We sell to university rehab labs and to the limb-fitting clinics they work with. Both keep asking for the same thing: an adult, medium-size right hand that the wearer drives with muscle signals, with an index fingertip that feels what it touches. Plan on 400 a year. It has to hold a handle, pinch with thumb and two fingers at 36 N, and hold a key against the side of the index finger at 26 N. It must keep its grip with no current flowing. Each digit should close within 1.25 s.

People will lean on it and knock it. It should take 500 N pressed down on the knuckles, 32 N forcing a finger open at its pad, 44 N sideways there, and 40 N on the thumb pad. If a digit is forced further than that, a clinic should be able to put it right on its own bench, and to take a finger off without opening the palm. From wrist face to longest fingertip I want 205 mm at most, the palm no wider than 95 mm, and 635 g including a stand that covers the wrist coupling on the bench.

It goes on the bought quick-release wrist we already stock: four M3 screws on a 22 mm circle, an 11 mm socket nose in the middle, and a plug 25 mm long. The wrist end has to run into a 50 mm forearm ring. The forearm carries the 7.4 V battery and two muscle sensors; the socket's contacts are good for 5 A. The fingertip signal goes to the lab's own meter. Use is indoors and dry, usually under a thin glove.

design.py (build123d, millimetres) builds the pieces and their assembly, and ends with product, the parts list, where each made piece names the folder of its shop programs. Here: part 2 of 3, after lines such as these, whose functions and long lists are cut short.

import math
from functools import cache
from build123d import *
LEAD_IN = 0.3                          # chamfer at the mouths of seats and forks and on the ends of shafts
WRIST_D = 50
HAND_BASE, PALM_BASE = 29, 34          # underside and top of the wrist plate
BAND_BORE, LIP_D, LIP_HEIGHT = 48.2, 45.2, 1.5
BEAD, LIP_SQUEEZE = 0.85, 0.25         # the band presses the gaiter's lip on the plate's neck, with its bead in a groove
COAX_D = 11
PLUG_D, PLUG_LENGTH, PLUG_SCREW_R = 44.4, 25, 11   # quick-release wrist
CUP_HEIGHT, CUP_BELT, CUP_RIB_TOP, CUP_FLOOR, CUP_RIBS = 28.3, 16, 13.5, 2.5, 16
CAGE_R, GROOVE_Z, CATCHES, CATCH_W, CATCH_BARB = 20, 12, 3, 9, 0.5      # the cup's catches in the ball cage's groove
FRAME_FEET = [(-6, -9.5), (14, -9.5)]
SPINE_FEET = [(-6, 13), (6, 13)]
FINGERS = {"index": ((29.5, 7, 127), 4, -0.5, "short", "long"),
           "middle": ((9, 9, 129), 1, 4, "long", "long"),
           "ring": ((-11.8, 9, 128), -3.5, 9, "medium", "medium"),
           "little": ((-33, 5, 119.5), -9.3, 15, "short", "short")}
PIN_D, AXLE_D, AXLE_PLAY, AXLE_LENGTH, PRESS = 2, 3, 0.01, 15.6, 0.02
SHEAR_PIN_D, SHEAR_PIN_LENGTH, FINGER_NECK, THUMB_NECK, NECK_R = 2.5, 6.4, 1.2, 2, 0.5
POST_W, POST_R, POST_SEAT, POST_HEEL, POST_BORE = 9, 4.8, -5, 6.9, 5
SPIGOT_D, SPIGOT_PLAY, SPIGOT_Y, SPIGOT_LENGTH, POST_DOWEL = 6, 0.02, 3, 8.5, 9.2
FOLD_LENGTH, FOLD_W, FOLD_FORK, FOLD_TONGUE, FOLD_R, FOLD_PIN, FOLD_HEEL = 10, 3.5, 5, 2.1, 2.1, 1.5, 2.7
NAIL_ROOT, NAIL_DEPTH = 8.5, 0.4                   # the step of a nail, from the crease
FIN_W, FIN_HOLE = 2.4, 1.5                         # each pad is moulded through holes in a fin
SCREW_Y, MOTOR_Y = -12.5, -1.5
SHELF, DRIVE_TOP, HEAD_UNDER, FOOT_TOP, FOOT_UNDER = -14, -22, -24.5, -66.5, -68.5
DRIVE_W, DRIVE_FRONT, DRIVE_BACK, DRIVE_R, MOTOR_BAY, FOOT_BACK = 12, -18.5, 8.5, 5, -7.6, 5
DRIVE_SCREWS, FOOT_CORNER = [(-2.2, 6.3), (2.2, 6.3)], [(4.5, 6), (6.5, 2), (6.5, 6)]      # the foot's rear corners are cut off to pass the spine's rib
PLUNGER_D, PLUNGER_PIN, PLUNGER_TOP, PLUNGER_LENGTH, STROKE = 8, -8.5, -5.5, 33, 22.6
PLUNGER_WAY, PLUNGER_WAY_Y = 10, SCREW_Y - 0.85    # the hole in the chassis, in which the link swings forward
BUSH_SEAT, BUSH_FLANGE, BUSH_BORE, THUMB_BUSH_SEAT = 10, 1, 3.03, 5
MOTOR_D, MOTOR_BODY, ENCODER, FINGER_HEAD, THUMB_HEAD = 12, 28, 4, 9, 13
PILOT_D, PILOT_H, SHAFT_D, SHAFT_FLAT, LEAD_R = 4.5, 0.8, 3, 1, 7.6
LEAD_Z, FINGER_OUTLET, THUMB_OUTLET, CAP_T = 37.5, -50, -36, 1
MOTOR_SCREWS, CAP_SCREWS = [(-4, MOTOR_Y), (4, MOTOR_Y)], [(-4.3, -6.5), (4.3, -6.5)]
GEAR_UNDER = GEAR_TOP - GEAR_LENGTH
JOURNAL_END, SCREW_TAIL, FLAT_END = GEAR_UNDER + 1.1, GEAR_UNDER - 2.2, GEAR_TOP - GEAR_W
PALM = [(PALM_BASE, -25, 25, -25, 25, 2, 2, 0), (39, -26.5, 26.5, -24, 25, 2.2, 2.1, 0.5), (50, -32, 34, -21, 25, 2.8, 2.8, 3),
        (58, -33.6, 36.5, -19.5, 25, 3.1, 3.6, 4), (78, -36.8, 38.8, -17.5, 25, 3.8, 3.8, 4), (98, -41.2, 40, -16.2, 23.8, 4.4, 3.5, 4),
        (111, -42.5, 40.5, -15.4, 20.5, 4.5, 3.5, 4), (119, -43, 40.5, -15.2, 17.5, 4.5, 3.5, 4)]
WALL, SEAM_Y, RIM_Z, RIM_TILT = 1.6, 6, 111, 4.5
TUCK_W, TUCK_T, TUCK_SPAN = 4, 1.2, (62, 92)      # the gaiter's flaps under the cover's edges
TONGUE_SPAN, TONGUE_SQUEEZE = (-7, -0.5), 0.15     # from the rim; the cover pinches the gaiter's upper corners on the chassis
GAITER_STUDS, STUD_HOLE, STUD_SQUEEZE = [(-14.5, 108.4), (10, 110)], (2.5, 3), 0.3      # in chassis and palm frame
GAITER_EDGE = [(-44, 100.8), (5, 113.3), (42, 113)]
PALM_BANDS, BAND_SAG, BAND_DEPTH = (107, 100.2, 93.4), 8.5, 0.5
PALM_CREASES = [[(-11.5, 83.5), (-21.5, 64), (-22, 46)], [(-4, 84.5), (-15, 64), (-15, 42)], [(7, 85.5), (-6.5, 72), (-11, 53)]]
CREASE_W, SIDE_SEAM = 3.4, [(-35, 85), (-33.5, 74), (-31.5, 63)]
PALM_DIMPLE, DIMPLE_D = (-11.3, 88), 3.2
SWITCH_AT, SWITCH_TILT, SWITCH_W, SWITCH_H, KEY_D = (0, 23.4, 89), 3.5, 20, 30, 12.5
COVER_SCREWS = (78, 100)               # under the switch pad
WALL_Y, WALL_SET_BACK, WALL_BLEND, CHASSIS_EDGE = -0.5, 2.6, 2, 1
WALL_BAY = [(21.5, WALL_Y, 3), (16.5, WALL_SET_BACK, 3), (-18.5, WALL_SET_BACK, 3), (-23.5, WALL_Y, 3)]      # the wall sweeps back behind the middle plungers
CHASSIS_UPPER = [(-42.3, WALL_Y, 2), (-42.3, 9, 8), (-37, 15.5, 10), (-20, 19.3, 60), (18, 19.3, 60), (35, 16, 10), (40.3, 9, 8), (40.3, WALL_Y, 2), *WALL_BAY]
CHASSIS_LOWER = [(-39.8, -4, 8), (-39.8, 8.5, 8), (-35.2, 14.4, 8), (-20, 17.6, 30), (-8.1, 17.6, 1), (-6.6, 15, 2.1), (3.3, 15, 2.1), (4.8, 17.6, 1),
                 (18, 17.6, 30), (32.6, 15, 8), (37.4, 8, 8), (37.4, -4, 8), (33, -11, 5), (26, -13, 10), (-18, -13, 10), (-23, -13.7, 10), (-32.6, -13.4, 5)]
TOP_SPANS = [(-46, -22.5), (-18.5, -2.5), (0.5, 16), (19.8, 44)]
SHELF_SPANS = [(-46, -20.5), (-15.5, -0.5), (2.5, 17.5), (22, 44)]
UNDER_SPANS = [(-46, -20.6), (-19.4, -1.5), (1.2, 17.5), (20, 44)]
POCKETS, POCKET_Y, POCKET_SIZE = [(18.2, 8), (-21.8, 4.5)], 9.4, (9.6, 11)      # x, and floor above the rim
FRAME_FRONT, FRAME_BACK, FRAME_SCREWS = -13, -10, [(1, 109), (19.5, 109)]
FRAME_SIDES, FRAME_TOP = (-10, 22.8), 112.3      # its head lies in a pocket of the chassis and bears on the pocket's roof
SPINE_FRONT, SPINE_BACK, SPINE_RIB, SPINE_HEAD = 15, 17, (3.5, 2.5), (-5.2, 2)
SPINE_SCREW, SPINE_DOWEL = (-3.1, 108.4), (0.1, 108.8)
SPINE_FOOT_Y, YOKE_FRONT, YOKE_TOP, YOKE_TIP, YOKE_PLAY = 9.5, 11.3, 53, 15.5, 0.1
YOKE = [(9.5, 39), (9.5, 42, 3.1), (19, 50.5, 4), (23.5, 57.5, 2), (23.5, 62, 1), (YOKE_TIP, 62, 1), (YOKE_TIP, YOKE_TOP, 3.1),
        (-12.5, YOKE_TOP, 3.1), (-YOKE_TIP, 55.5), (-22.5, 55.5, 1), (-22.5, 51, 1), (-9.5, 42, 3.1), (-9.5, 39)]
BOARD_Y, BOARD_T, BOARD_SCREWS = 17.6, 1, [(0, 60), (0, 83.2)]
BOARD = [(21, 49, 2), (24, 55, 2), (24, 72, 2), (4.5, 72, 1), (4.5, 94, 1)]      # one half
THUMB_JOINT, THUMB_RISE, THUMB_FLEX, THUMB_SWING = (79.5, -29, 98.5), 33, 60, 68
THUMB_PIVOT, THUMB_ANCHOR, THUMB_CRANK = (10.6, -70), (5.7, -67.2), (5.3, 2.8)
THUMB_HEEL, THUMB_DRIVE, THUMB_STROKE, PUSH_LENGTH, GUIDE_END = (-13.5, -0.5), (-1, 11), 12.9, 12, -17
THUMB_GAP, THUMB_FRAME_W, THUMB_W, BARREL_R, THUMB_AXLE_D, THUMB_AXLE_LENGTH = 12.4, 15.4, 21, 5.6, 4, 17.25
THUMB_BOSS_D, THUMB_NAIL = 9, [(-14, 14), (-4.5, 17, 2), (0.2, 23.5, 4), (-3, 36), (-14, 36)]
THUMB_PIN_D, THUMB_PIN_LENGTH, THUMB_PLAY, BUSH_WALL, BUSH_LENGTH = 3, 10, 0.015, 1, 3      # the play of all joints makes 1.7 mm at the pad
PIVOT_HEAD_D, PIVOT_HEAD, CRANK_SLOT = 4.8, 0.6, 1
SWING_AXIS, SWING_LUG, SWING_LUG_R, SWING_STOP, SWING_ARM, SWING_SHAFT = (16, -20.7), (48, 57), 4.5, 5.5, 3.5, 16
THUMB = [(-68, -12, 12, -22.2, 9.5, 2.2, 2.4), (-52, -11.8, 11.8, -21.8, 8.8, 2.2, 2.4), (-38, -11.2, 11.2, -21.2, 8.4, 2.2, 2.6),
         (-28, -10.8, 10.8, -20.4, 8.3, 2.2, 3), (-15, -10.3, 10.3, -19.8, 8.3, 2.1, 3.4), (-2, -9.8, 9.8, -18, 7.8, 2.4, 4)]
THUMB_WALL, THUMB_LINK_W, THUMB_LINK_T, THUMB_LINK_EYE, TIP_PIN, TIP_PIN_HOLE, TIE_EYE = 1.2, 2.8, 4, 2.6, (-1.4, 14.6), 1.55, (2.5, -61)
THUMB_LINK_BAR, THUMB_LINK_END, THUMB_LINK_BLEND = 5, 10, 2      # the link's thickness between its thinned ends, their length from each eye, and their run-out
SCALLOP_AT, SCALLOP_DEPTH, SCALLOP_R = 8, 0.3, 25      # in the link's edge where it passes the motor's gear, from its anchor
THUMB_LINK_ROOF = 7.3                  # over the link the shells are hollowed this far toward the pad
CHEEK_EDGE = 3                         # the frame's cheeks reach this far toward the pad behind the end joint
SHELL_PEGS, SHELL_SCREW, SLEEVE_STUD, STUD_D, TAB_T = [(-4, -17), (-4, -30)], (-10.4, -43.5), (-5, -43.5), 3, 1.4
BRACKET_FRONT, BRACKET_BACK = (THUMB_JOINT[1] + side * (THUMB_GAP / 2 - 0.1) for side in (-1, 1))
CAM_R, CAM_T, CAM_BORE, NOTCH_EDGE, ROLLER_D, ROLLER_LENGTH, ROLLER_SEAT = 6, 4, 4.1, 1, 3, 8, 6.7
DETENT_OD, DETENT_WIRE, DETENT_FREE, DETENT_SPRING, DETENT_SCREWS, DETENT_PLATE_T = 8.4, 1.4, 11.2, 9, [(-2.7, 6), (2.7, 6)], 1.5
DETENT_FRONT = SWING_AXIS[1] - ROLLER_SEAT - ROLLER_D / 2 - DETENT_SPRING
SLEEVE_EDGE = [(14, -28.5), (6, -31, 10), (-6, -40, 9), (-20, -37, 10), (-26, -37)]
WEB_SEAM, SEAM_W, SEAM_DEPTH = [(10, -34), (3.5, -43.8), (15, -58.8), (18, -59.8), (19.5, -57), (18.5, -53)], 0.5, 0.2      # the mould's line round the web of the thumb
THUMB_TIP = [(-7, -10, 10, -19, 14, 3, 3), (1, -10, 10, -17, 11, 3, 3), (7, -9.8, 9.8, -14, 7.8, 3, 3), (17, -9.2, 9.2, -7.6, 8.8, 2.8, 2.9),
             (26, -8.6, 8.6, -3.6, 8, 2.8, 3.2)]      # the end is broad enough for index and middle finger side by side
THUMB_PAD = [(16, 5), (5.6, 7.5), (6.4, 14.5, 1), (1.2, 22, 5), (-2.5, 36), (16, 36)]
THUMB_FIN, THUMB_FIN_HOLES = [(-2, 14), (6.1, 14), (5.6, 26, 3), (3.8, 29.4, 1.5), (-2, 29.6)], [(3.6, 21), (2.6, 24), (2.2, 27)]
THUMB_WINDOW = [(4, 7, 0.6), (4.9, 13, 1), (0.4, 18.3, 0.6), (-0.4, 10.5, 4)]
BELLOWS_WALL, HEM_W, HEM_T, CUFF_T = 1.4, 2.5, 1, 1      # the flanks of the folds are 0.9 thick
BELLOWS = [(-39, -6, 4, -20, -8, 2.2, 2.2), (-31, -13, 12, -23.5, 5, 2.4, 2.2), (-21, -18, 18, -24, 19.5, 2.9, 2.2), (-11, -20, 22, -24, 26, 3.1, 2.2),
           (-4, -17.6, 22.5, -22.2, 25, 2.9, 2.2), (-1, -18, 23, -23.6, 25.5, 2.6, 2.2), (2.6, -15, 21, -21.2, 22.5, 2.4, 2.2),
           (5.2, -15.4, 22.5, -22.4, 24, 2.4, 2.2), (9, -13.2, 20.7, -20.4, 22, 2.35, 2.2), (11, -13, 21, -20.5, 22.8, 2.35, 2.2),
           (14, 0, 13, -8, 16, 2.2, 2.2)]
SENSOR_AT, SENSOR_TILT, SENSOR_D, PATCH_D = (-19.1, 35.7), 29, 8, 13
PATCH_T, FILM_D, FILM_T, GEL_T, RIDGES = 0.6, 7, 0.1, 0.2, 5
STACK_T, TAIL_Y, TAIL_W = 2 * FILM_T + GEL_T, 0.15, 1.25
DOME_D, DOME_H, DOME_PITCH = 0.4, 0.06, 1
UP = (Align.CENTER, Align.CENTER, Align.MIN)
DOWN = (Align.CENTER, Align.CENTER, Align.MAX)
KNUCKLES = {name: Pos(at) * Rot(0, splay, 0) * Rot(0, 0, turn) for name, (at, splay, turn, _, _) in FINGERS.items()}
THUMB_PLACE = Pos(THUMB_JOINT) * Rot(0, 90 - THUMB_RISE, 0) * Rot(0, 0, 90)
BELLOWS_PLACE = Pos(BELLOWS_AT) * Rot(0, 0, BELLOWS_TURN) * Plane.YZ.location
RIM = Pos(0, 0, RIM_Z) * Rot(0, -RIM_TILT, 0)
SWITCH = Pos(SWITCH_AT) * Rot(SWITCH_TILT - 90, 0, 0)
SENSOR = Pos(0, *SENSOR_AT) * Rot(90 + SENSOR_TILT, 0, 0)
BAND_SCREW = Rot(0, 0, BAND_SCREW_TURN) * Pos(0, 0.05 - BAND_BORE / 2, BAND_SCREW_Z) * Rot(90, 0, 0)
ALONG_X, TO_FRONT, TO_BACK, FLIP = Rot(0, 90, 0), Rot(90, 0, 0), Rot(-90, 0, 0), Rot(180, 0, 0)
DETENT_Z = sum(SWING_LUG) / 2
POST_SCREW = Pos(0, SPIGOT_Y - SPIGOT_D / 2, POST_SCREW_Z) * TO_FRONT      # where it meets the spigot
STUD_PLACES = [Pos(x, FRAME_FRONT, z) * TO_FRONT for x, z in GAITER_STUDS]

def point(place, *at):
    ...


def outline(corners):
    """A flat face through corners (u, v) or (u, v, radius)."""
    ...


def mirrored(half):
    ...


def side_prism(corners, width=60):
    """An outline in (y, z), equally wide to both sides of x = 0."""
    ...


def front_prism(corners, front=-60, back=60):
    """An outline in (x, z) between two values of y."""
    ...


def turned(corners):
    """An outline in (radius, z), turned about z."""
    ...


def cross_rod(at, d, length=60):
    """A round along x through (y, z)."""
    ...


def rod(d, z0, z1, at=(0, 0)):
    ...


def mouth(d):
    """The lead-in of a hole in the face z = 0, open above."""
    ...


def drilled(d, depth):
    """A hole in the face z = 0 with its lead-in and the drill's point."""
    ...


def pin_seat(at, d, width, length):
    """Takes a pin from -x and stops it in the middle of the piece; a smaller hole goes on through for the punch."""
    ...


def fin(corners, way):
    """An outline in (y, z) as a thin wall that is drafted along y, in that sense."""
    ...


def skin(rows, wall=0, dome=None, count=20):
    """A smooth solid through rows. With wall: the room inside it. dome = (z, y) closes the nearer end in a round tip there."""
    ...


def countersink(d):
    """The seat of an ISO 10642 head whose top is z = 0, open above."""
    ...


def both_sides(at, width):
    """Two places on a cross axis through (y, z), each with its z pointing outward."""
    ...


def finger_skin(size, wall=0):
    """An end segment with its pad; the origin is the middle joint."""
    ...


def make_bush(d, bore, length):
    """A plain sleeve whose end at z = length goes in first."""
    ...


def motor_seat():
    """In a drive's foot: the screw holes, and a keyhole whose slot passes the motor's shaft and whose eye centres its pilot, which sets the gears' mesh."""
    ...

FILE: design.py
@cache
def make_gearmotor(head, outlet):
    """Planetary head, coreless motor and encoder; the face is z = 0 and the leads leave an outlet toward it."""
    r, pilot, back = MOTOR_D / 2, PILOT_D / 2 - 0.01, head + MOTOR_BODY
    with BuildPart() as motor:
        add(turned([(1.55, -PILOT_H), (pilot - LEAD_IN, -PILOT_H), (pilot, LEAD_IN - PILOT_H), (pilot, 0), (5, 0), (5, 2), (r, 2), (r, head - 0.3), (r - 0.3, head),
                    (r, head + 0.3), (r, back - 0.3), (r - 0.3, back), (r - 0.3, back + ENCODER), (0, back + ENCODER), (0, 6), (1.55, 6)]))
        with Locations(Rot(0, 0, outlet) * Pos(0, LEAD_R - 1, LEAD_Z)):
            Box(2.8, 4.4, 3.5, align=UP)
        add([rod(1.6, 0, 4.2, (x, 0)) for x, _ in MOTOR_SCREWS], mode=Mode.SUBTRACT)
    return motor.part


@cache
def make_motor_shaft():
    with BuildPart() as shaft:
        add(rod(SHAFT_D, GEAR_UNDER - FOOT_TOP, 5.95))
        chamfer(shaft.edges().sort_by(Axis.Z)[0], LEAD_IN)
        add(side_prism([(SHAFT_FLAT, -20), (3, -20), (3, FLAT_END - FOOT_TOP), (SHAFT_FLAT, FLAT_END - FOOT_TOP)]), mode=Mode.SUBTRACT)
    return shaft.part


# ---------------------------------------------------------------- palm
def seats(level, spans, radius=2.1):
    """The stepped line in (x, z) that lies at one level of each finger's frame."""
    line = []
    for ((x0, _, z0), splay, *_), span in zip(reversed(FINGERS.values()), spans):
        line += [(x, z0 + level / math.cos(math.radians(splay)) - (x - x0) * math.tan(math.radians(splay)), radius) for x in span]
    return [line[0][:2], *line[1:-1], line[-1][:2]]


def chassis_rebate():
    """The part of the chassis's plan that lies inside cover and gaiter."""
    return RIM * Solid.extrude(Pos(0, 0, -20) * outline(CHASSIS_LOWER), (0, 0, 28))


def on_spine(at):
    return Pos(at[0], SPINE_FRONT, at[1]) * TO_BACK


@cache
def make_knuckle_chassis(holes=True):
    over_shelf = front_prism(seats(SHELF, SHELF_SPANS, WALL_BLEND + 1) + [(44, 140), (-46, 140)])
    with BuildPart() as shelf:
        extrude(Pos(0, 0, 90) * outline([(-50, WALL_Y), (-50, -20), (50, -20), (50, WALL_Y), *WALL_BAY]), amount=40)
        add(over_shelf, mode=Mode.INTERSECT)
        fillet([edge for edge in shelf.edges() if edge.center().Y > WALL_Y - 0.1 and edge.bounding_box().max.Z < 125], WALL_BLEND)
    with BuildPart() as upper:
        extrude(Pos(0, 0, 90) * outline(CHASSIS_UPPER), amount=40)
        add(front_prism(seats(POST_SEAT, TOP_SPANS) + [(44, 140), (-46, 140)]), mode=Mode.SUBTRACT)
        fillet([edge for face in upper.faces() if abs(face.normal_at().Z) < 0.01 for edge in face.edges() if edge.bounding_box().min.Z > 100], CHASSIS_EDGE)
        with BuildSketch(Plane.XY.offset(90)):
            with Locations([tuple(point(knuckle, 0, POST_HEEL, POST_SEAT))[:2] for knuckle in KNUCKLES.values()]):
                Circle(POST_W / 2)
        extrude(amount=40)
        with Locations(RIM):
            Box(200, 200, 60, align=DOWN, mode=Mode.SUBTRACT)
    with BuildPart() as chassis:
        add(chassis_rebate())
        add([shelf.part, Pos(0, 0, 3 * WALL_BLEND) * over_shelf], mode=Mode.SUBTRACT)
        add(upper.part)
        add(front_prism(seats(DRIVE_TOP, UNDER_SPANS) + seats(POST_SEAT, TOP_SPANS)[::-1]), mode=Mode.INTERSECT)
        left, right = FRAME_SIDES[0] - 0.05, FRAME_SIDES[1] + 0.05
        add(front_prism([(left, 90), (right, 90), (right, FRAME_TOP, 2.1), (left, FRAME_TOP, 2.1)], back=FRAME_BACK), mode=Mode.SUBTRACT)
        for x, floor in POCKETS:
            with BuildSketch(Plane(RIM).offset(floor)):
                with Locations((x, POCKET_Y)):
                    RectangleRounded(*POCKET_SIZE, 3.2)
            extrude(amount=-25, mode=Mode.SUBTRACT)
        if holes:
            with Locations(*KNUCKLES.values()):
                add(rod(PLUNGER_WAY, DRIVE_TOP - 2, SHELF + 2, (0, PLUNGER_WAY_Y)), mode=Mode.SUBTRACT)
                add([rod(2, DRIVE_TOP - 1, DRIVE_TOP + 5.5, at) for at in DRIVE_SCREWS], mode=Mode.SUBTRACT)
                add([Pos(0, SPIGOT_Y, POST_SEAT) * drilled(SPIGOT_D, SPIGOT_LENGTH + 0.6), POST_SCREW * rod(3, -1, 9)], mode=Mode.SUBTRACT)
                add([rod(2 - PRESS, POST_SEAT - 3.5, 0, (0, POST_DOWEL)), rod(2 - PRESS, DRIVE_TOP - 1, DRIVE_TOP + 4.2, (0, MOTOR_Y))], mode=Mode.SUBTRACT)
                add([Pos(0, POST_DOWEL, POST_SEAT) * mouth(2), Pos(0, MOTOR_Y, DRIVE_TOP) * FLIP * mouth(2)], mode=Mode.SUBTRACT)
            with Locations([Pos(x, FRAME_BACK, z) * TO_FRONT for x, z in FRAME_SCREWS]):
                add(rod(2.5, -7, 0), mode=Mode.SUBTRACT)
            add(STUD_PLACES[0] * drilled(*STUD_HOLE), mode=Mode.SUBTRACT)
            add([on_spine(SPINE_SCREW) * rod(2, -5.5, 0), *(on_spine(SPINE_DOWEL) * cut for cut in (rod(2 - PRESS, -4, 0), mouth(2)))], mode=Mode.SUBTRACT)
    return chassis.part


STOP_SCREW = (SWING_AXIS[0] - 4.2, SWING_LUG[0] - 2.2)
CAM_SCREW = Pos(SWING_AXIS[0], FRAME_BACK, DETENT_Z) * TO_BACK


@cache
def make_palm_frame(holes=True):
    """Joins wrist plate and chassis in front of the drives and carries the thumb"""
    (x, y), (left, right) = SWING_AXIS, FRAME_SIDES
    with BuildPart() as frame:
        add(front_prism([(left, PALM_BASE), (18, PALM_BASE), (19.5, 43), (19.5, 100, 4), (right, 106, 3), (right, FRAME_TOP, 2.3), (left, FRAME_TOP, 2.3)], FRAME_FRONT, FRAME_BACK))
        add(front_prism([(left, PALM_BASE), (18, PALM_BASE), (19.5, 43), (left, 43)], FRAME_BACK, -6))
        add(front_prism([(x - 8, SWING_LUG[0] - 6), (19, SWING_LUG[0] - 6), (x + 5, SWING_LUG[0] - 2), (x + 5, SWING_LUG[1] + 3.5), (19.5, SWING_LUG[1] + 6),
                         (x - 8, SWING_LUG[1] + 6)], y + SWING_STOP, FRAME_FRONT))
        with BuildSketch(Plane((x, y, SWING_LUG[0]))):
            Circle(SWING_LUG_R)
            Rectangle(2 * SWING_LUG_R, SWING_STOP, align=(Align.CENTER, Align.MIN))
        extrude(amount=SWING_LUG[1] - SWING_LUG[0])
        with Locations((x, y, DETENT_Z)):      # slot for the detent's cam
            Box(2 * CAM_R, 2 * SWING_STOP, CAM_T + 0.1, mode=Mode.SUBTRACT)
        for window in ([(-4, 43.5), (4.5, 43.5), (4.5, 61), (-4, 61)], [(-4, 67), (13.5, 67), (13.5, 82), (-4, 82)], [(-4, 87), (13.5, 87), (13.5, 102), (-4, 102)]):
            add(front_prism([(*corner, 3.5) for corner in window]), mode=Mode.SUBTRACT)
        if holes:
            add([CAM_SCREW * rod(2.2, -6, 0), CAM_SCREW * countersink(2), STUD_PLACES[1] * drilled(*STUD_HOLE)], mode=Mode.SUBTRACT)
            add([rod(4 + THUMB_PLAY, *SWING_LUG, SWING_AXIS)] + [rod(3, PALM_BASE, PALM_BASE + 7, at) for at in FRAME_FEET], mode=Mode.SUBTRACT)
            with Locations([Pos(sx, FRAME_FRONT, z) * TO_FRONT for sx, z in FRAME_SCREWS]):
                add([rod(2.7, -4, 0), countersink(2.5)], mode=Mode.SUBTRACT)
            with Locations(Pos(STOP_SCREW[0], y + SWING_STOP, STOP_SCREW[1]) * TO_BACK):
                add(rod(4, 0, 6), mode=Mode.SUBTRACT)
    return frame.part


OUTER_DRIVES = {"index": 1, "little": -1}      # and the way out of the palm, along x


@cache
def make_spine(holes=True):
    """Joins wrist plate and chassis behind the drives and carries the board and the cover. A step in each arm takes the inner rear corner of a drive's foot.
    Its end bears under the chassis's rim when the hand is leant on, and a dowel takes the pull of what is carried"""
    bosses = BOARD_SCREWS + [(0, z) for z in COVER_SCREWS]
    left, right = ((x, RIM_Z + x * math.tan(math.radians(RIM_TILT)), 0.5) for x in SPINE_HEAD)
    with BuildPart() as arms:
        add(front_prism(YOKE, SPINE_FOOT_Y, SPINE_FRONT))
        add(front_prism(mirrored([(YOKE_TIP, PALM_BASE), (YOKE_TIP, 70)]), back=YOKE_FRONT), mode=Mode.SUBTRACT)      # room for the middle drives' gears
        with Locations([KNUCKLES[digit] * Pos(0, FOOT_BACK + YOKE_PLAY, FOOT_TOP) for digit in OUTER_DRIVES]):
            Box(DRIVE_W + 2 * YOKE_PLAY, 10, 30, align=(Align.CENTER, Align.MAX, Align.CENTER), mode=Mode.SUBTRACT)
    with BuildPart() as spine:
        add(front_prism([(9.5, PALM_BASE), (9.5, 43), (4.5, 43, 3.1), (4.5, 96, 3), (right[0], 104, 4), right, left, (left[0], 107.2, 1), (-4.5, 105.5, 3.1),
                         (-4.5, 43, 3.1), (-9.5, 43), (-9.5, PALM_BASE)], SPINE_FRONT, SPINE_BACK))
        add(front_prism([(-9.5, PALM_BASE), (9.5, PALM_BASE), (9.5, 43), (-9.5, 43)], SPINE_FOOT_Y, SPINE_FRONT))
        add(arms.part)
        add(front_prism(mirrored([(6, YOKE_TOP - 1), (6, YOKE_TOP), (SPINE_RIB[0] / 2, YOKE_TOP, 3.1), (SPINE_RIB[0] / 2, 105, 1.5)]), SPINE_FRONT - SPINE_RIB[1], SPINE_FRONT))
        with Locations([Pos(x, SPINE_BACK, z) * TO_BACK for x, z in bosses]):
            Cylinder(2.8, BOARD_Y - SPINE_BACK, align=UP)
            if holes:
                add(rod(2, -5, 3), mode=Mode.SUBTRACT)
        if holes:
            add([on_spine(SPINE_SCREW) * rod(2.2, 0, 3), on_spine(SPINE_DOWEL) * rod(2, 0, 3)], mode=Mode.SUBTRACT)
            add([rod(3, PALM_BASE, PALM_BASE + 7, at) for at in SPINE_FEET], mode=Mode.SUBTRACT)
    return spine.part


@cache
def make_control_board():
    """Seen from the back of the hand: its x is the hand's -x and its y the hand's z"""
    with BuildPart() as board:
        with BuildSketch():
            add(outline(mirrored(BOARD)))
            with Locations(BOARD_SCREWS + [(0, COVER_SCREWS[0])]):
                Circle(1.1, mode=Mode.SUBTRACT)
        extrude(amount=BOARD_T)
    return board.part


@cache
def palm_skin(wall=0):
    return skin(PALM, wall)


def wrist_lip():
    """The edge of the cover that the wrist band traps."""
    return turned([(LIP_D / 2, PALM_BASE - LIP_HEIGHT), (BAND_BORE / 2 - 0.1, PALM_BASE - LIP_HEIGHT), (BAND_BORE / 2 - 0.1, PALM_BASE + 1), (LIP_D / 2, PALM_BASE + 1)])


def gaiter_lip():
    """Thicker than the gap between plate and band, with a bead on its inside."""
    neck, outside, end = LIP_D / 2 - 0.1, BAND_BORE / 2 + LIP_SQUEEZE, PALM_BASE - LIP_HEIGHT
    return turned([(neck - BEAD + 0.1, end), (outside - 0.5, end), (outside, end + 0.5), (outside, PALM_BASE + 1), (neck, PALM_BASE + 1), (neck, end + BEAD),
                   (neck - BEAD + 0.1, end + BEAD)])

def switch_oval(grow, z0, z1):
    return SWITCH * Solid.extrude(Face(Wire([Edge.make_ellipse(SWITCH_W / 2 + grow, SWITCH_H / 2 + grow, Plane.XY.offset(z0))])), (0, 0, z1 - z0))


COVER_BOSSES = [Pos(0, y, z) * TO_BACK for y, z in zip((BOARD_Y + BOARD_T, BOARD_Y), COVER_SCREWS)]
COVER_SCREW_SEAT = 2.2


def cover_features():
    """What stands on the inside of the back cover, and what is sunk into it from outside."""
    boss = turned([(0, 0), (2.4, 0), (3.4, 2), (3.5, 4.6), (0, 4.6)])
    hole = turned([(0, -0.3), (1.15, -0.3), (1.2, COVER_SCREW_SEAT), (2.15, COVER_SCREW_SEAT), (2.3, 9), (0, 9)])
    return ([switch_oval(1.4, -1.4, -0.3), *(at * boss for at in COVER_BOSSES)],
            [switch_oval(0.15, 0, 3), SWITCH * rod(KEY_D - 2, -1.6, 1), *(at * hole for at in COVER_BOSSES)])


def below_rim():
    return RIM * Solid.make_box(200, 200, 100, Plane((-100, -100, -100)))


@cache
def make_back_cover():
    inside, outside = cover_features()
    with BuildPart() as cover:
        add(palm_skin())
        add(palm_skin(WALL), mode=Mode.SUBTRACT)
        for feature in (wrist_lip(), *inside):
            add(feature)
        for recess in outside:
            add(recess, mode=Mode.SUBTRACT)
        add(below_rim(), mode=Mode.INTERSECT)
        split(bisect_by=Plane.XZ.offset(-SEAM_Y), keep=Keep.BOTTOM)
    return cover.part


@cache
def make_switch_pad():
    """An oval with a round key and eight fields; a stem behind the key presses the board's switch."""
    with BuildPart() as pad:
        with BuildSketch():
            Ellipse(SWITCH_W / 2, SWITCH_H / 2)
        extrude(amount=1)
        with BuildSketch(Plane.XY.offset(1)):
            Ellipse(SWITCH_W / 2 - 1, SWITCH_H / 2 - 1.2)
            Circle(KEY_D / 2 + 1, mode=Mode.SUBTRACT)
            for turn in (90, 40, 0, -40):
                Rectangle(40, 1.2, rotation=turn, mode=Mode.SUBTRACT)
            Circle(KEY_D / 2)
        extrude(amount=0.5)
        Cylinder(1.5, 2, align=DOWN)      # ends 0.3 short of the switch
    return pad.part


@cache
def bellows_skin(wall=0):
    return BELLOWS_PLACE * skin(BELLOWS, wall, count=52)


@cache
def gaiter_form():
    """The palm's skin with its three arched bands, three creases, a dimple and the mould's line down the little finger's side."""
    with BuildPart() as seam:
        with BuildSketch(Plane.XZ):
            SlotArc(Edge.make_three_point_arc(*SIDE_SEAM), SEAM_W)
        extrude(amount=30)
        add(palm_skin(SEAM_DEPTH), mode=Mode.SUBTRACT)
    with BuildPart() as grooves:
        with BuildSketch(Plane.XZ.offset(-1)):
            for z in PALM_BANDS:
                SlotArc(Edge.make_three_point_arc((-45, z - BAND_SAG), (1, z), (47, z - BAND_SAG)), 2.6)
            for crease in PALM_CREASES:
                SlotArc(Edge.make_three_point_arc(*crease), CREASE_W)
            with Locations(PALM_DIMPLE):
                Circle(DIMPLE_D / 2)
        extrude(amount=30)
        add(palm_skin(BAND_DEPTH), mode=Mode.SUBTRACT)
    with BuildPart() as form:
        add(palm_skin())
        add([grooves.part, seam.part], mode=Mode.SUBTRACT)
    return form.part


@cache
def gaiter_limits():
    """Up to the rim at the sides, and to an arch in front of the shelf."""
    with BuildPart() as limits:
        add(front_prism([(-50, 20), (50, 20), (50, 130), (-50, 130)], WALL_Y - 3, SEAM_Y))
        add(below_rim(), mode=Mode.INTERSECT)
        with BuildSketch(Plane.XZ.offset(3 - WALL_Y)):
            with BuildLine():
                ThreePointArc(*GAITER_EDGE)
                Polyline(GAITER_EDGE[0], (-50, 20), (50, 20), GAITER_EDGE[-1])
            make_face()
        extrude(amount=30)
    return limits.part


@cache
def gaiter_flaps():
    """A root inside each side of the gaiter, the flap that runs on from it under the back cover, and a tongue between cover and chassis."""
    span = [(-50, TUCK_SPAN[0]), (50, TUCK_SPAN[0]), (50, TUCK_SPAN[1]), (-50, TUCK_SPAN[1])]
    flaps = []
    for depth, front, back in ((WALL - 0.3, SEAM_Y - 2.5, SEAM_Y), (WALL + 0.05, SEAM_Y, SEAM_Y + TUCK_W)):
        with BuildPart() as strip:
            add(front_prism(span, front, back))
            add(palm_skin(depth), mode=Mode.INTERSECT)
            add(palm_skin(WALL + TUCK_T), mode=Mode.SUBTRACT)
        flaps.append(strip.part)
    with BuildPart() as tongues:
        add(RIM * front_prism(mirrored([(50, z) for z in TONGUE_SPAN]), SEAM_Y - 1, SEAM_Y + TUCK_W / 2))
        add(palm_skin(WALL - TONGUE_SQUEEZE), mode=Mode.INTERSECT)
        add(chassis_rebate(), mode=Mode.SUBTRACT)
    return [*flaps, tongues.part]


@cache
def gaiter_room():
    """The inside of the palm up to the chassis; from there on the rubber is moulded to the chassis's rebate."""
    with BuildPart() as room:
        add(palm_skin(WALL))
        add(front_prism(seats(DRIVE_TOP, UNDER_SPANS) + [(44, 140), (-46, 140)]), mode=Mode.SUBTRACT)
    return room.part


@cache
def hem_room():
    """Where the hem of the bellows lies in the gaiter's face."""
    with BuildPart() as room:
        add(bellows_skin(-HEM_W))
        add(palm_skin(BAND_DEPTH + 0.1), mode=Mode.SUBTRACT)
        split(bisect_by=Plane.XY.offset(PALM_BASE + 0.3))
    return room.part


@cache
def make_gaiter():
    """Held by the wrist band, the back cover and two studs. With band and cover off, the whole skin unbuttons and peels away over the thumb."""
    r, length = (STUD_HOLE[0] + STUD_SQUEEZE) / 2, STUD_HOLE[1] - 0.2
    form, limits, flaps, room, hem = gaiter_form(), gaiter_limits(), gaiter_flaps(), gaiter_room(), hem_room()
    with BuildPart() as gaiter:
        add(form)
        add(room, mode=Mode.SUBTRACT)
        add(gaiter_lip())
        add(limits, mode=Mode.INTERSECT)
        for cut in (chassis_rebate(), bellows_skin(BELLOWS_WALL), hem):
            add(cut, mode=Mode.SUBTRACT)
        for flap in flaps:
            add(flap)
        with Locations(STUD_PLACES):
            add(turned([(0, 0.5), (r, 0.5), (r, 0.6 - length), (r - 0.4, -length), (0, -length)]))
    return gaiter.part


# ---------------------------------------------------------------- wrist
PLUG_SCREWS = [tuple(Vector(PLUG_SCREW_R, 0).rotate(Axis.Z, 90 * k))[:2] for k in range(4)]


@cache
def make_wrist_plate():
    rim, neck, step = BAND_BORE / 2 - 0.05, LIP_D / 2 - 0.1, PALM_BASE - LIP_HEIGHT - 0.1
    with BuildPart() as plate:
        add(turned([(COAX_D / 2, HAND_BASE), (rim, HAND_BASE), (rim, step), (neck - BEAD, step), (neck - BEAD, step + 1), (neck, step + 1),
                    (neck, PALM_BASE - LEAD_IN), (neck - LEAD_IN, PALM_BASE), (COAX_D / 2, PALM_BASE)]))
        add([rod(3, HAND_BASE, PALM_BASE, at) for at in PLUG_SCREWS], mode=Mode.SUBTRACT)      # pattern of the quick-release wrist
        with Locations([Pos(*at, HAND_BASE) * FLIP for at in FRAME_FEET + SPINE_FEET]):
            add([rod(3.4, -6, 0), countersink(3)], mode=Mode.SUBTRACT)
        add(BAND_SCREW * rod(1.6, -5.2, 1), mode=Mode.SUBTRACT)
    return plate.part


@cache
def make_wrist_band():
    with BuildPart() as band:
        add(turned([(BAND_BORE / 2, HAND_BASE), (WRIST_D / 2, HAND_BASE), (WRIST_D / 2, PALM_BASE), (BAND_BORE / 2, PALM_BASE)]))
        add([BAND_SCREW * rod(3.3, -1, 3), Pos(0, 0, PALM_BASE) * mouth(BAND_BORE)], mode=Mode.SUBTRACT)
    return band.part


@cache
def make_wrist_plug():
    """The hand's half of the quick release, with the coaxial socket in its middle."""
    end = HAND_BASE - PLUG_LENGTH
    with BuildPart() as plug:
        add(turned([(0, PALM_BASE), (COAX_D / 2 - 0.03, PALM_BASE), (COAX_D / 2 - 0.03, HAND_BASE), (23.8, HAND_BASE), (23.8, HAND_BASE - 0.5), (21, HAND_BASE - 0.5),
                    (21, HAND_BASE - 2.5), (16, HAND_BASE - 2.5), (16, end + 2), (17.5, end + 2), (17.5, end), (4, end), (4, end + 20), (0, end + 20)]))
        for at in PLUG_SCREWS:
            add([rod(3.4, end, HAND_BASE, at), rod(6, end, HAND_BASE - 3.5, at)], mode=Mode.SUBTRACT)
    return plug.part


@cache
def make_wrist_ring():
    """Ball cage and detent ring of the quick release, in which the plug turns."""
    low, high, r = HAND_BASE - PLUG_LENGTH + 2.05, HAND_BASE - 2.55, PLUG_D / 2
    with BuildPart() as cage:
        add(turned([(16.04, low), (CAGE_R - 0.5, low), (CAGE_R, low + 0.5), (CAGE_R, GROOVE_Z - 1), (CAGE_R - 1, GROOVE_Z), (CAGE_R, GROOVE_Z + 1),
                    (CAGE_R, high - 7), (r - 0.5, high - 7), (r, high - 6.5), (r, high), (16.04, high)]))
    return cage.part


CUP_BORE = [(0, CUP_FLOOR), (PLUG_D / 2 - 1, CUP_FLOOR, 1), (PLUG_D / 2 - 0.8, HAND_BASE - 9.55), (PLUG_D / 2 + 0.15, HAND_BASE - 9.55),
            (PLUG_D / 2 + 0.25, CUP_HEIGHT - 0.5), (PLUG_D / 2 + 0.6, CUP_HEIGHT), (0, CUP_HEIGHT)]
BARB = [(CAGE_R + 0.25, 0), (CAGE_R + 0.1, GROOVE_Z - 1.05), (CAGE_R - CATCH_BARB, GROOVE_Z - 0.45)]


def at_catches(corners, width, draft=-1):
    """An outline in (radius, z), turned through a width at each of the cup's catches."""
    top = width / 2 + CUP_HEIGHT * math.tan(math.radians(draft))
    sector = (turned(corners) & front_prism(mirrored([(width / 2, -1), (top, CUP_HEIGHT)]), 0)).solid()
    return [Rot(0, 0, 360 * k / CATCHES) * sector for k in range(CATCHES)]


def cup_windows():
    """The mould reaches the underside of each barb through the floor."""
    return at_catches([(CAGE_R - 2, 0), *BARB, (CAGE_R - 1.4, BARB[-1][1])], CATCH_W)


@cache
def make_wrist_cup():
    r = WRIST_D / 2
    with BuildPart() as cup:
        add(turned([(0, 0), (r - 0.3, 0, 0.6), (r - 0.1, CUP_RIB_TOP), (r - 0.15, CUP_BELT), (r - 0.9, CUP_BELT + 0.3), (r - 1.1, CUP_HEIGHT, 0.4), (0, CUP_HEIGHT)]))
        with PolarLocations(r - 0.55, CUP_RIBS, -5):
            add(turned([(0, 1), (0.8, 1, 0.6), (1, CUP_RIB_TOP), (0, CUP_RIB_TOP)]))
        add(turned(CUP_BORE), mode=Mode.SUBTRACT)
        add(at_catches([(CAGE_R - 1, CUP_FLOOR), (PLUG_D / 2 - 0.05, CUP_FLOOR), (PLUG_D / 2 + 0.12, 20), (CAGE_R - 1, 20)], CATCH_W + 3, 1), mode=Mode.SUBTRACT)
        add(at_catches([*BARB, (CAGE_R - CATCH_BARB + 0.01, GROOVE_Z - 0.1), (CAGE_R + 0.2, GROOVE_Z + 1.3), (CAGE_R + 1.1, GROOVE_Z + 1.3), (CAGE_R + 1.5, 0)], CATCH_W))
        add(cup_windows(), mode=Mode.SUBTRACT)
    return cup.part


# ---------------------------------------------------------------- thumb
MAGNET_AT = (SWING_AXIS[0] - 5, THUMB_JOINT[1] - 1, SWING_LUG[0] - 1)


def bush_seats(at, d):
    """For a pin of diameter d: a bush's seat in each flank of bracket or knuckle, and a clear hole between them."""
    seat = drilled(d + 2 * BUSH_WALL, BUSH_LENGTH)
    return [cross_rod(at, d + 0.3, THUMB_GAP), *(side * seat for side in both_sides(at, THUMB_GAP - 0.2))]


def make_thumb_bush(d):
    """Bronze, for a pin of diameter d"""
    return make_bush(d + 2 * BUSH_WALL + PRESS, d + THUMB_PLAY, BUSH_LENGTH)


@cache
def make_thumb_bracket(holes=True):
    """Swings on the palm frame's lug; one flat of its arms stops on the frame, the other on a set screw"""
    (x, y), (low, high) = SWING_AXIS, SWING_LUG
    bottom, shoulder, web, relief = low - 0.05 - SWING_ARM, high + 1 + SWING_ARM, y - SWING_LUG_R - 0.3, y - CAM_R - 0.3
    pivot, anchor = (point(THUMB_PLACE, 0, *at) for at in (THUMB_PIVOT, THUMB_ANCHOR))
    opposed = [tuple(Vector(run, SWING_STOP - 0.6).rotate(Axis.Z, THUMB_SWING))[:2] for run in (4, -5.8)]
    with BuildPart() as bracket:
        with BuildSketch(Plane((x, y, bottom))):
            add(outline([(-5, DETENT_FRONT - y, 1), (5, DETENT_FRONT - y, 1), (5, SWING_STOP, 0.5), (opposed[0][0], SWING_STOP, 4.6), (*opposed[1], 0.5), (-5, -6.5, 3.5)]))
        extrude(amount=shoulder - bottom)
        for floor, gap in ((web, high - low + 0.1), (relief, CAM_T + 0.3)):
            with Locations((x, floor, DETENT_Z)):
                Box(30, 20, gap, align=(Align.CENTER, Align.MIN, Align.CENTER), mode=Mode.SUBTRACT)
        add(front_prism([(x - 5, shoulder), (x + 5, shoulder), (x + 5, shoulder + 1.2, 3.1), (anchor.X + 3, anchor.Z - 1.2, 2), (anchor.X + 3, anchor.Z + 2, 3),
                         (pivot.X + 1.5, pivot.Z + 4, 4), (x - 5, pivot.Z + 4, 4)], BRACKET_FRONT, BRACKET_BACK))
        with Locations((x, THUMB_JOINT[1], anchor.Z - 3)):
            Box(30, THUMB_LINK_T + 0.3, 20, align=UP, mode=Mode.SUBTRACT)
        with BuildSketch(Plane((x, y - SWING_LUG_R, DETENT_Z), x_dir=(0, 0, 1), z_dir=(0, -1, 0))):
            SlotOverall(ROLLER_LENGTH + 2.3, ROLLER_D + 0.1)
        extrude(amount=20, mode=Mode.SUBTRACT)
        if holes:
            with Locations(Pos(x, y, bottom) * FLIP):      # the swing shaft stops in the upper arm
                add([drilled(4 - PRESS, DETENT_Z + SWING_SHAFT / 2 - bottom), rod(2, bottom - shoulder, 0)], mode=Mode.SUBTRACT)
            with Locations(THUMB_PLACE):
                add([*bush_seats(THUMB_PIVOT, THUMB_PIN_D), pin_seat(THUMB_ANCHOR, THUMB_PIN_D - PRESS, THUMB_GAP - 0.2, THUMB_PIN_LENGTH)], mode=Mode.SUBTRACT)
            with Locations(Pos(x, DETENT_FRONT, DETENT_Z) * TO_FRONT):
                add([rod(DETENT_OD + 0.3, -DETENT_SPRING - 0.5, 0), *(rod(2, -6, 0, at) for at in DETENT_SCREWS)], mode=Mode.SUBTRACT)
            add(Pos(MAGNET_AT) * ALONG_X * rod(3.05, -1, 2), mode=Mode.SUBTRACT)
    return bracket.part


@cache
def make_detent_cam(holes=True):
    """Lies in the slot of the frame's lug, round the swing shaft, with its flat back screwed to the frame"""
    r = ROLLER_D / 2 + 0.05
    with BuildPart() as cam:
        with BuildSketch():
            add(outline(mirrored([(CAM_R, -CAM_R, CAM_R - 0.01), (CAM_R, SWING_STOP, 1)])))
            with PolarLocations(ROLLER_SEAT + 0.05, 2, -90 - THUMB_SWING, 2 * THUMB_SWING) as notches:
                Circle(r, mode=Mode.SUBTRACT)
            fillet([v for v in vertices() if any(abs((Vector(v) - notch.position).length - r) < 0.01 for notch in notches.locations) and Vector(v).length > CAM_R - 0.1], NOTCH_EDGE)
        extrude(amount=CAM_T / 2, both=True)
        if holes:
            add([rod(CAM_BORE, -CAM_T, CAM_T), TO_BACK * rod(2, 0, CAM_R)], mode=Mode.SUBTRACT)
    return cam.part


@cache
def make_detent_plate(holes=True):
    """Its screws draw it down on the detent spring"""
    with BuildPart() as plate:
        extrude(outline(mirrored([(4, -4, 3.5), (5.6, 3, 3), (5.6, 9, 1.5)])), amount=DETENT_PLATE_T)
        if holes:
            with Locations([Pos(*at, DETENT_PLATE_T) for at in DETENT_SCREWS]):
                add([rod(2.2, -DETENT_PLATE_T, 0), countersink(2)], mode=Mode.SUBTRACT)
    return plate.part


THUMB_DRIVE_PLACE = Pos(0, *THUMB_DRIVE)


@cache
def make_thumb_frame(holes=True):
    """A channel round the motor, forked at both ends, with the plunger's guide along its back as a closed tube on a solid floor.
    Its cheeks widen toward the thumb link, whose thrust they take."""
    dy, dz = THUMB_DRIVE
    guide, half = SCREW_Y + dy, THUMB_GAP / 2
    with BuildPart() as frame:
        with BuildSketch(Plane((0, guide, FOOT_UNDER + dz))):
            Circle(DRIVE_R)
            Rectangle(2 * DRIVE_R, DRIVE_R, align=(Align.CENTER, Align.MIN))
        extrude(amount=GUIDE_END - FOOT_UNDER - dz)
        with BuildSketch(Plane.YZ):
            add(outline([(guide, -64, 1), (-1.5, -64, 4), (7.6, -72.7), (14, -67.8), (4, -53, 10), (CHEEK_EDGE, -47, 20), (CHEEK_EDGE, -5.3, 6), (4.4, -3.4),
                         (1, 0), (-5.5, 0), (-7, -10, 4), (guide, -30, 6)]))
            Circle(BARREL_R)
            with Locations(THUMB_PIVOT):
                Circle(4.1)
        extrude(amount=THUMB_FRAME_W / 2, both=True)
        add(side_prism([(-30, FOOT_UNDER + dz), (1, FOOT_UNDER + dz), (1, -40), (20, -40), (20, -80), (-30, -80)], THUMB_GAP), mode=Mode.SUBTRACT)
        add(front_prism([(-half, FOOT_TOP + dz, 1.55), (half, FOOT_TOP + dz, 1.55), (half, 10), (-half, 10)], MOTOR_BAY + dy), mode=Mode.SUBTRACT)
        add(front_prism(mirrored([(half, GUIDE_END), (half, 10)])), mode=Mode.SUBTRACT)
        if holes:
            with Locations(THUMB_DRIVE_PLACE):
                add(motor_seat(), mode=Mode.SUBTRACT)
                with Locations((0, SCREW_Y)):
                    add([rod(PLUNGER_D, FOOT_TOP, 0), rod(THUMB_BUSH_SEAT, FOOT_UNDER, FOOT_TOP), Pos(0, 0, GUIDE_END - dz) * mouth(PLUNGER_D),
                         Pos(0, 0, FOOT_UNDER) * FLIP * mouth(THUMB_BUSH_SEAT)], mode=Mode.SUBTRACT)
            for at, d in (((0, 0), THUMB_AXLE_D - PRESS), (THUMB_PIVOT, THUMB_PIN_D - PRESS)):
                add([cross_rod(at, d), both_sides(at, THUMB_FRAME_W)[0] * mouth(d)], mode=Mode.SUBTRACT)
            add([cross_rod(at, 2.1) for at in (*SHELL_PEGS, TIE_EYE)] + [side * rod(2, -3.6, 0) for side in both_sides(SHELL_SCREW, THUMB_FRAME_W)], mode=Mode.SUBTRACT)
            add(cross_rod(THUMB_ANCHOR, THUMB_PIN_D + 0.2), mode=Mode.SUBTRACT)      # the way in for the link's pin
    return frame.part


@cache
def make_pivot_pin():
    """Pressed into both cheeks of the thumb's frame, up to its head"""
    r, head = THUMB_PIN_D / 2, PIVOT_HEAD_D / 2
    with BuildPart() as pin:
        add(turned([(0, PIVOT_HEAD), (head, PIVOT_HEAD), (head, 0), (r, 0), (r, LEAD_IN - THUMB_FRAME_W), (r - LEAD_IN / 2, -THUMB_FRAME_W), (0, -THUMB_FRAME_W)]))
    return pin.part


TONGUE = [(-5.5, 3), (4.5, 3), (3.6, 17, 1.5), (-3.4, 17, 1.5)]


@cache
def make_thumb_knuckle(holes=True):
    """The metal core of the thumb tip: barrel, heel for the push link, crank for the thumb link and tongue for the tip."""
    with BuildPart() as knuckle:
        with BuildSketch(Plane.YZ):
            Circle(BARREL_R)
            add(outline(TONGUE))
            add(outline([(-4, -3), (-16, -3, 2.4), (-16, 1.6, 2), (-4, 3.4)]))
            SlotCenterPoint(Vector(THUMB_CRANK) / 2, THUMB_CRANK, 5.6)
        extrude(amount=THUMB_GAP / 2 - 0.1, both=True)
        add(side_prism([(-8, -10), (-8, 10), (-20, 10), (-20, -10)], FOLD_W + 0.2), mode=Mode.SUBTRACT)
        add(front_prism(mirrored([(THUMB_LINK_T / 2 + 0.15, -10), (THUMB_LINK_T / 2 + 0.15, 7, 1.55)]), CRANK_SLOT), mode=Mode.SUBTRACT)
        if holes:
            add([*bush_seats((0, 0), THUMB_AXLE_D), cross_rod(TIP_PIN, TIP_PIN_HOLE)], mode=Mode.SUBTRACT)
            add([pin_seat(at, d - PRESS, THUMB_GAP - 0.2, THUMB_PIN_LENGTH) for at, d in ((THUMB_HEEL, PIN_D), (THUMB_CRANK, THUMB_PIN_D))], mode=Mode.SUBTRACT)
    return knuckle.part


@cache
def make_thumb_link(thinned=True):
    """Crosses from behind the base pivot to the front of the end joint, so that both bend together.
    It is a strut, thick enough not to buckle before the plunger's pin shears; its ends are thinned to the slots in bracket and knuckle"""
    ends = [THUMB_ANCHOR, THUMB_CRANK]
    with BuildPart() as link:
        with BuildSketch():
            SlotCenterPoint((Vector(ends[0]) + Vector(ends[1]) - Vector(0.3, 0)) / 2, ends[0], THUMB_LINK_W)      # midway between motor and shell
            with Locations(ends):
                Circle(THUMB_LINK_EYE)
                Circle((THUMB_PIN_D + THUMB_PLAY) / 2, mode=Mode.SUBTRACT)
            with Locations(Vector(THUMB_ANCHOR) + (SCALLOP_DEPTH - SCALLOP_R - THUMB_LINK_W / 2, SCALLOP_AT)):
                Circle(SCALLOP_R, mode=Mode.SUBTRACT)
        extrude(amount=THUMB_LINK_BAR)
        if thinned:
            for (_, eye), inward in zip(ends, (1, -1)):
                beyond, shoulder = eye - inward * THUMB_LINK_END, eye + inward * THUMB_LINK_END
                for side in (-1, 1):
                    flank = (THUMB_LINK_BAR + side * THUMB_LINK_T) / 2
                    clear = flank + side * THUMB_LINK_BAR
                    add(side_prism([(beyond, flank), (shoulder, flank, THUMB_LINK_BLEND), (shoulder, clear), (beyond, clear)]), mode=Mode.SUBTRACT)
    return link.part


@cache
def make_push_link():
    with BuildPart() as link:
        with BuildSketch():
            SlotCenterPoint((0, -PUSH_LENGTH / 2), (0, 0), 5.4)
            Circle((PIN_D + THUMB_PLAY) / 2, mode=Mode.SUBTRACT)
            with Locations((0, -PUSH_LENGTH)):
                Circle((SHEAR_PIN_D + PRESS + THUMB_PLAY) / 2, mode=Mode.SUBTRACT)
        extrude(amount=FOLD_W)
    return link.part


@cache
def thumb_skin(wall=0):
    return skin(THUMB, wall, dome=(-74, -5), count=28)


def thumb_shell_limits():
    """From the sleeve's edge to the end of the plunger's guide at the back, and round the tip's cheeks at the sides."""
    side = side_prism(SLEEVE_EDGE + [(-26, GUIDE_END), (-18.5, GUIDE_END), (-15.5, -13.4, 1), (-11.8, -13.4, 1.5), (-6.6, -3.8), (14, -3.8)])
    return side - cross_rod((0, 0), 2 * BARREL_R + 1) - cross_rod((-13.6, -14), 2.4)


def thumb_shell_window():
    return front_prism(mirrored([(THUMB_GAP / 2 - 0.5, -12, 3), (THUMB_GAP / 2 + 0.8, 0)]), 2)


def thumb_link_way():
    """Running room inside the shells for the link, which comes nearest with the thumb half bent"""
    half = THUMB_LINK_BAR / 2 + 0.3
    return Solid.extrude(outline(mirrored([(half + 2, THUMB_LINK_ROOF - 1), (half, THUMB_LINK_ROOF)])), (0, 0, THUMB_ANCHOR[1]))


def thumb_shell_pegs(side):
    peg = turned([(0, -1.3), (0.97, -1.3), (1, 0.05), (1.4, 0.05), (1.45, 2.25), (0, 2.25)])
    return [both_sides(at, THUMB_FRAME_W)[side > 0] * peg for at in SHELL_PEGS]


TAB = [(-13, -33), (-13, -46.5, 2), (-2.2, -46.5, 2), (-2.2, -33)]


def thumb_shell_tab(side):
    """Reaches under the sleeve, where a screw holds it to the frame and the sleeve's stud buttons into it"""
    beside = lambda corners, thickness: Pos(side * (THUMB_FRAME_W + thickness) / 2, 0, 0) * side_prism(corners, thickness)
    seat = both_sides(SHELL_SCREW, THUMB_FRAME_W + 2 * TAB_T)[side > 0]
    with BuildPart() as tab:
        add(beside(TAB, 5))
        for limit in (thumb_shell_limits(), thumb_skin(THUMB_WALL / 4)):
            add(limit, mode=Mode.INTERSECT)
        add(beside(TAB, TAB_T))
        add([Pos(0, 0, THUMB_WALL) * thumb_shell_limits(), cross_rod(SHELL_SCREW, 2.2), seat * countersink(2), cross_rod(SLEEVE_STUD, STUD_D)], mode=Mode.SUBTRACT)
    return tab.part


@cache
def make_thumb_shell(side):
    """side -1 is the half toward the palm side, 1 the half toward the back of the hand."""
    tab = thumb_shell_tab(side)
    with BuildPart() as shell:
        add(thumb_skin())
        add(thumb_skin(THUMB_WALL), mode=Mode.SUBTRACT)
        add(thumb_shell_limits(), mode=Mode.INTERSECT)
        for cut in (thumb_shell_window(), thumb_link_way()):
            add(cut, mode=Mode.SUBTRACT)
        split(bisect_by=Plane.YZ, keep=Keep.TOP if side > 0 else Keep.BOTTOM)
        add(Solid.make_cone(0.4, 1.3, 14, Plane((side * 10.05, -4.6, -22), z_dir=(side * -0.04, 0.08, 1))))      # the rib that runs out from the pivot
        add([*thumb_shell_pegs(side), tab])
    return shell.part


def sleeve_limits():
    return side_prism(SLEEVE_EDGE + [(-26, -80), (-19, -80), (14, -48.5)])


def web_seam():
    with BuildLine() as line:
        FilletPolyline(*WEB_SEAM, radius=1)
    with BuildPart() as seam:
        with BuildSketch(Plane.YZ):
            SlotArc(line.wire(), SEAM_W)
        extrude(amount=13, both=True)
    return seam.part


@cache
def make_thumb_sleeve():
    """Unbuttoned from the shells, it pushes back to bare their screws."""
    seam = web_seam() - thumb_skin(SEAM_DEPTH)
    with BuildPart() as sleeve:
        add(thumb_skin())
        for cut in (seam, thumb_skin(THUMB_WALL)):
            add(cut, mode=Mode.SUBTRACT)
        add(sleeve_limits(), mode=Mode.INTERSECT)
        with Locations(both_sides(SLEEVE_STUD, THUMB_FRAME_W)):
            add(rod(STUD_D, 0.2, 3.1))
    return sleeve.part


@cache
def make_thumb_bellows():
    """The ball of the thumb and its three folds. Its hem is bonded into the gaiter's face. At the mouth it turns inward as a thin cuff that lies loose
    on the sleeve and is bonded to the sleeve's last 4 mm: the cuff unrolls as the thumb swings and bends, so the rubber needn't stretch.
    Gaiter, bellows and sleeve are three mouldings bonded into one skin"""
    with BuildPart() as room:
        add(bellows_skin(BELLOWS_WALL))
        add((THUMB_PLACE * thumb_skin(-CUFF_T)) & (THUMB_PLACE * sleeve_limits()), mode=Mode.SUBTRACT)
    seamed = bellows_skin() - (THUMB_PLACE * web_seam() - bellows_skin(SEAM_DEPTH))
    with BuildPart() as bellows:
        add(bellows_skin(-HEM_W))
        add(palm_skin(BAND_DEPTH + 0.1 - HEM_T), mode=Mode.INTERSECT)
        add(seamed)
        for cut in (room.part, palm_skin(BAND_DEPTH + 0.1), THUMB_PLACE * thumb_skin()):
            add(cut, mode=Mode.SUBTRACT)
        split(bisect_by=Plane.XY.offset(PALM_BASE + 0.3))
    return bellows.part


@cache
def thumb_tip_form():
    outside, under_nail = (skin(THUMB_TIP, depth, dome=(32.8, 3), count=26) for depth in (0, NAIL_DEPTH))
    with BuildPart() as form:
        with BuildSketch(Plane.YZ):
            add(outline([(0, 0), (-4.5, -3.2), (-10.5, -3.2, 1), (-11.5, 2.2, 1.5), (-25, 2.2), (-25, 40), (16, 40), (16, 7), (7.6, 6), (5, 2)]))
            Circle(5.6)
        extrude(amount=15, both=True)
        add(outside, mode=Mode.INTERSECT)
        add(side_prism(THUMB_NAIL) - under_nail, mode=Mode.SUBTRACT)
        with Locations(both_sides((0, 0), THUMB_W)):      # a raised ring round each screw's head
            add(turned([(0, 0), (THUMB_BOSS_D / 2, 0, 0.5), (THUMB_BOSS_D / 2 + 0.8, -1.6), (0, -1.6)]))
        for side in (-1, 1):
            add(Pos(side * 10.6, 0, 0) * side_prism(THUMB_WINDOW, 6), mode=Mode.SUBTRACT)
    return form.part

def thumb_tip_rooms():
    """Between the cheeks, the socket for the knuckle's tongue, and a core that keeps the walls even"""
    return [*(side_prism([(-30, -15), (-30, 2.6), (-14, 2.6), (-7.4, 3.6), (-3.2, roof, 5), (4, roof, 5), (9, 4), (20, 4), (20, -15)], width)
              for roof, width in ((6.4, THUMB_FRAME_W + 0.4), (7.5, THUMB_GAP - 0.1))),
            side_prism([(-5.55, 3), (4.55, 3), (3.65, 17.05, 1.5), (-3.45, 17.05, 1.5)], THUMB_GAP - 0.1),
            side_prism([(-13.4, 2), (2.2, 2), (1.9, 16.5), (-0.9, 25), (-1.9, 25), (-5.4, 16.5)], 9.6)]


def thumb_pad_room():
    return side_prism(THUMB_PAD) - fin(THUMB_FIN, 1)


@cache
def make_thumb_tip():
    """Bonded and pinned on the knuckle's tongue; its cheeks turn clear of the axle and of the screws' heads."""
    form = thumb_tip_form()
    with BuildPart() as tip:
        add(form)
        add([*thumb_tip_rooms(), thumb_pad_room(), cross_rod((0, 0), THUMB_AXLE_D + 0.3), cross_rod(TIP_PIN, TIP_PIN_HOLE)], mode=Mode.SUBTRACT)
        add([cross_rod(at, FIN_HOLE) for at in THUMB_FIN_HOLES], mode=Mode.SUBTRACT)
        with Locations(both_sides((0, 0), THUMB_W - 0.5)):
            add(countersink(3), mode=Mode.SUBTRACT)
    return tip.part


@cache
def make_thumb_pad():
    form = thumb_tip_form()
    with BuildPart() as pad:
        add([thumb_pad_room(), *(cross_rod(at, FIN_HOLE, 2 * FIN_W) for at in THUMB_FIN_HOLES)])
        add(form, mode=Mode.INTERSECT)
        add(thumb_tip_rooms(), mode=Mode.SUBTRACT)
    return pad.part


@cache
def make_thumb_grip():
    """The rubber diamond in each side of the thumb tip."""
    with BuildPart() as grip:
        with BuildSketch():
            add(outline(THUMB_WINDOW))
            offset(amount=-0.3)
        extrude(amount=1)
    return grip.part


# ---------------------------------------------------------------- fingertip sensor
@cache
def patch_form():
    with BuildPart() as form:
        add(SENSOR.inverse() * finger_skin("long", -PATCH_T))
        add(rod(PATCH_D, -2.6, 2), mode=Mode.INTERSECT)
        add(rod(SENSOR_D + 0.8, -2, PATCH_T + 0.1 + STACK_T))
        with BuildSketch(Plane.XY.offset(PATCH_T + 0.1)):      # pocket for electrodes and gel
            Circle(FILM_D / 2 + 0.05)
            with Locations((0, TAIL_Y)):
                Rectangle(20, TAIL_W, align=(Align.CENTER, Align.MIN))
        extrude(amount=1, mode=Mode.SUBTRACT)
        with Locations((0, -TAIL_Y, PATCH_T + 0.1 + STACK_T - FILM_T)):      # each tail leaves in a groove of its own size
            Box(20, TAIL_W, 1, align=(Align.CENTER, Align.MAX, Align.MIN), mode=Mode.SUBTRACT)
    return form.part


@cache
def make_sensor_patch():
    form = patch_form()
    with BuildPart() as patch:
        add(form)
        add(SENSOR.inverse() * finger_skin("long"), mode=Mode.SUBTRACT)
    return patch.part


@cache
def make_electrode():
    """The two lie with their gold toward the gel, so that their tails run side by side."""
    with BuildPart() as film:
        with BuildSketch():
            Circle(FILM_D / 2)
            add(outline([(-6.6, TAIL_Y, 0.5), (5.2, TAIL_Y, 0.5), (5.2, TAIL_Y + TAIL_W, 0.5), (-6.6, TAIL_Y + TAIL_W, 0.5)]))
        extrude(amount=FILM_T)
    return film.part


@cache
def make_ionic_gel():
    """Only the tips of its domes touch the outer electrode; pressure flattens them, and the capacitance grows with the area. Finer on the real film"""
    with BuildPart() as gel:
        Cylinder(FILM_D / 2, GEL_T - DOME_H, align=UP)
        with Locations([at * Pos(0, 0, GEL_T - DOME_H) for at in GridLocations(DOME_PITCH, DOME_PITCH, 7, 7) if at.position.length < (FILM_D - DOME_D) / 2]):
            Cone(DOME_D / 2, DOME_D / 8, DOME_H, align=UP)
    return gel.part


@cache
def make_fingerprint():
    pitch = SENSOR_D / 2 / RIDGES
    ridges = [((k + along) * pitch, height) for k in range(RIDGES) for along, height in ((0.15, 0.6), (0.4, 0.75), (0.6, 0.75), (0.85, 0.6))]
    with BuildPart() as disc:
        add(turned([(0, 0), (0, 0.6), *ridges, (SENSOR_D / 2, 0.6), (SENSOR_D / 2, 0)]))
        with BuildSketch():      # two plugs close the groove over the inner tail, so the bonded rim seals the gel in
            with Locations((0, TAIL_Y)):
                Rectangle(20, TAIL_W, align=(Align.CENTER, Align.MIN))
            Circle(SENSOR_D / 2, mode=Mode.INTERSECT)
            Circle(FILM_D / 2 + 0.05, mode=Mode.SUBTRACT)
        extrude(amount=FILM_T - STACK_T)
    return disc.part


# ---------------------------------------------------------------- standard parts
@cache
def make_pin(d, length):
    with BuildPart() as pin:
        Cylinder(d / 2, length, align=UP)
        chamfer(pin.edges().filter_by(GeomType.CIRCLE), d / 10)
    return pin.part


@cache
def make_disc(d, height, bore=0):
    with BuildPart() as disc:
        Cylinder(d / 2, height, align=UP)
        if bore:
            Hole(bore / 2)
    return disc.part
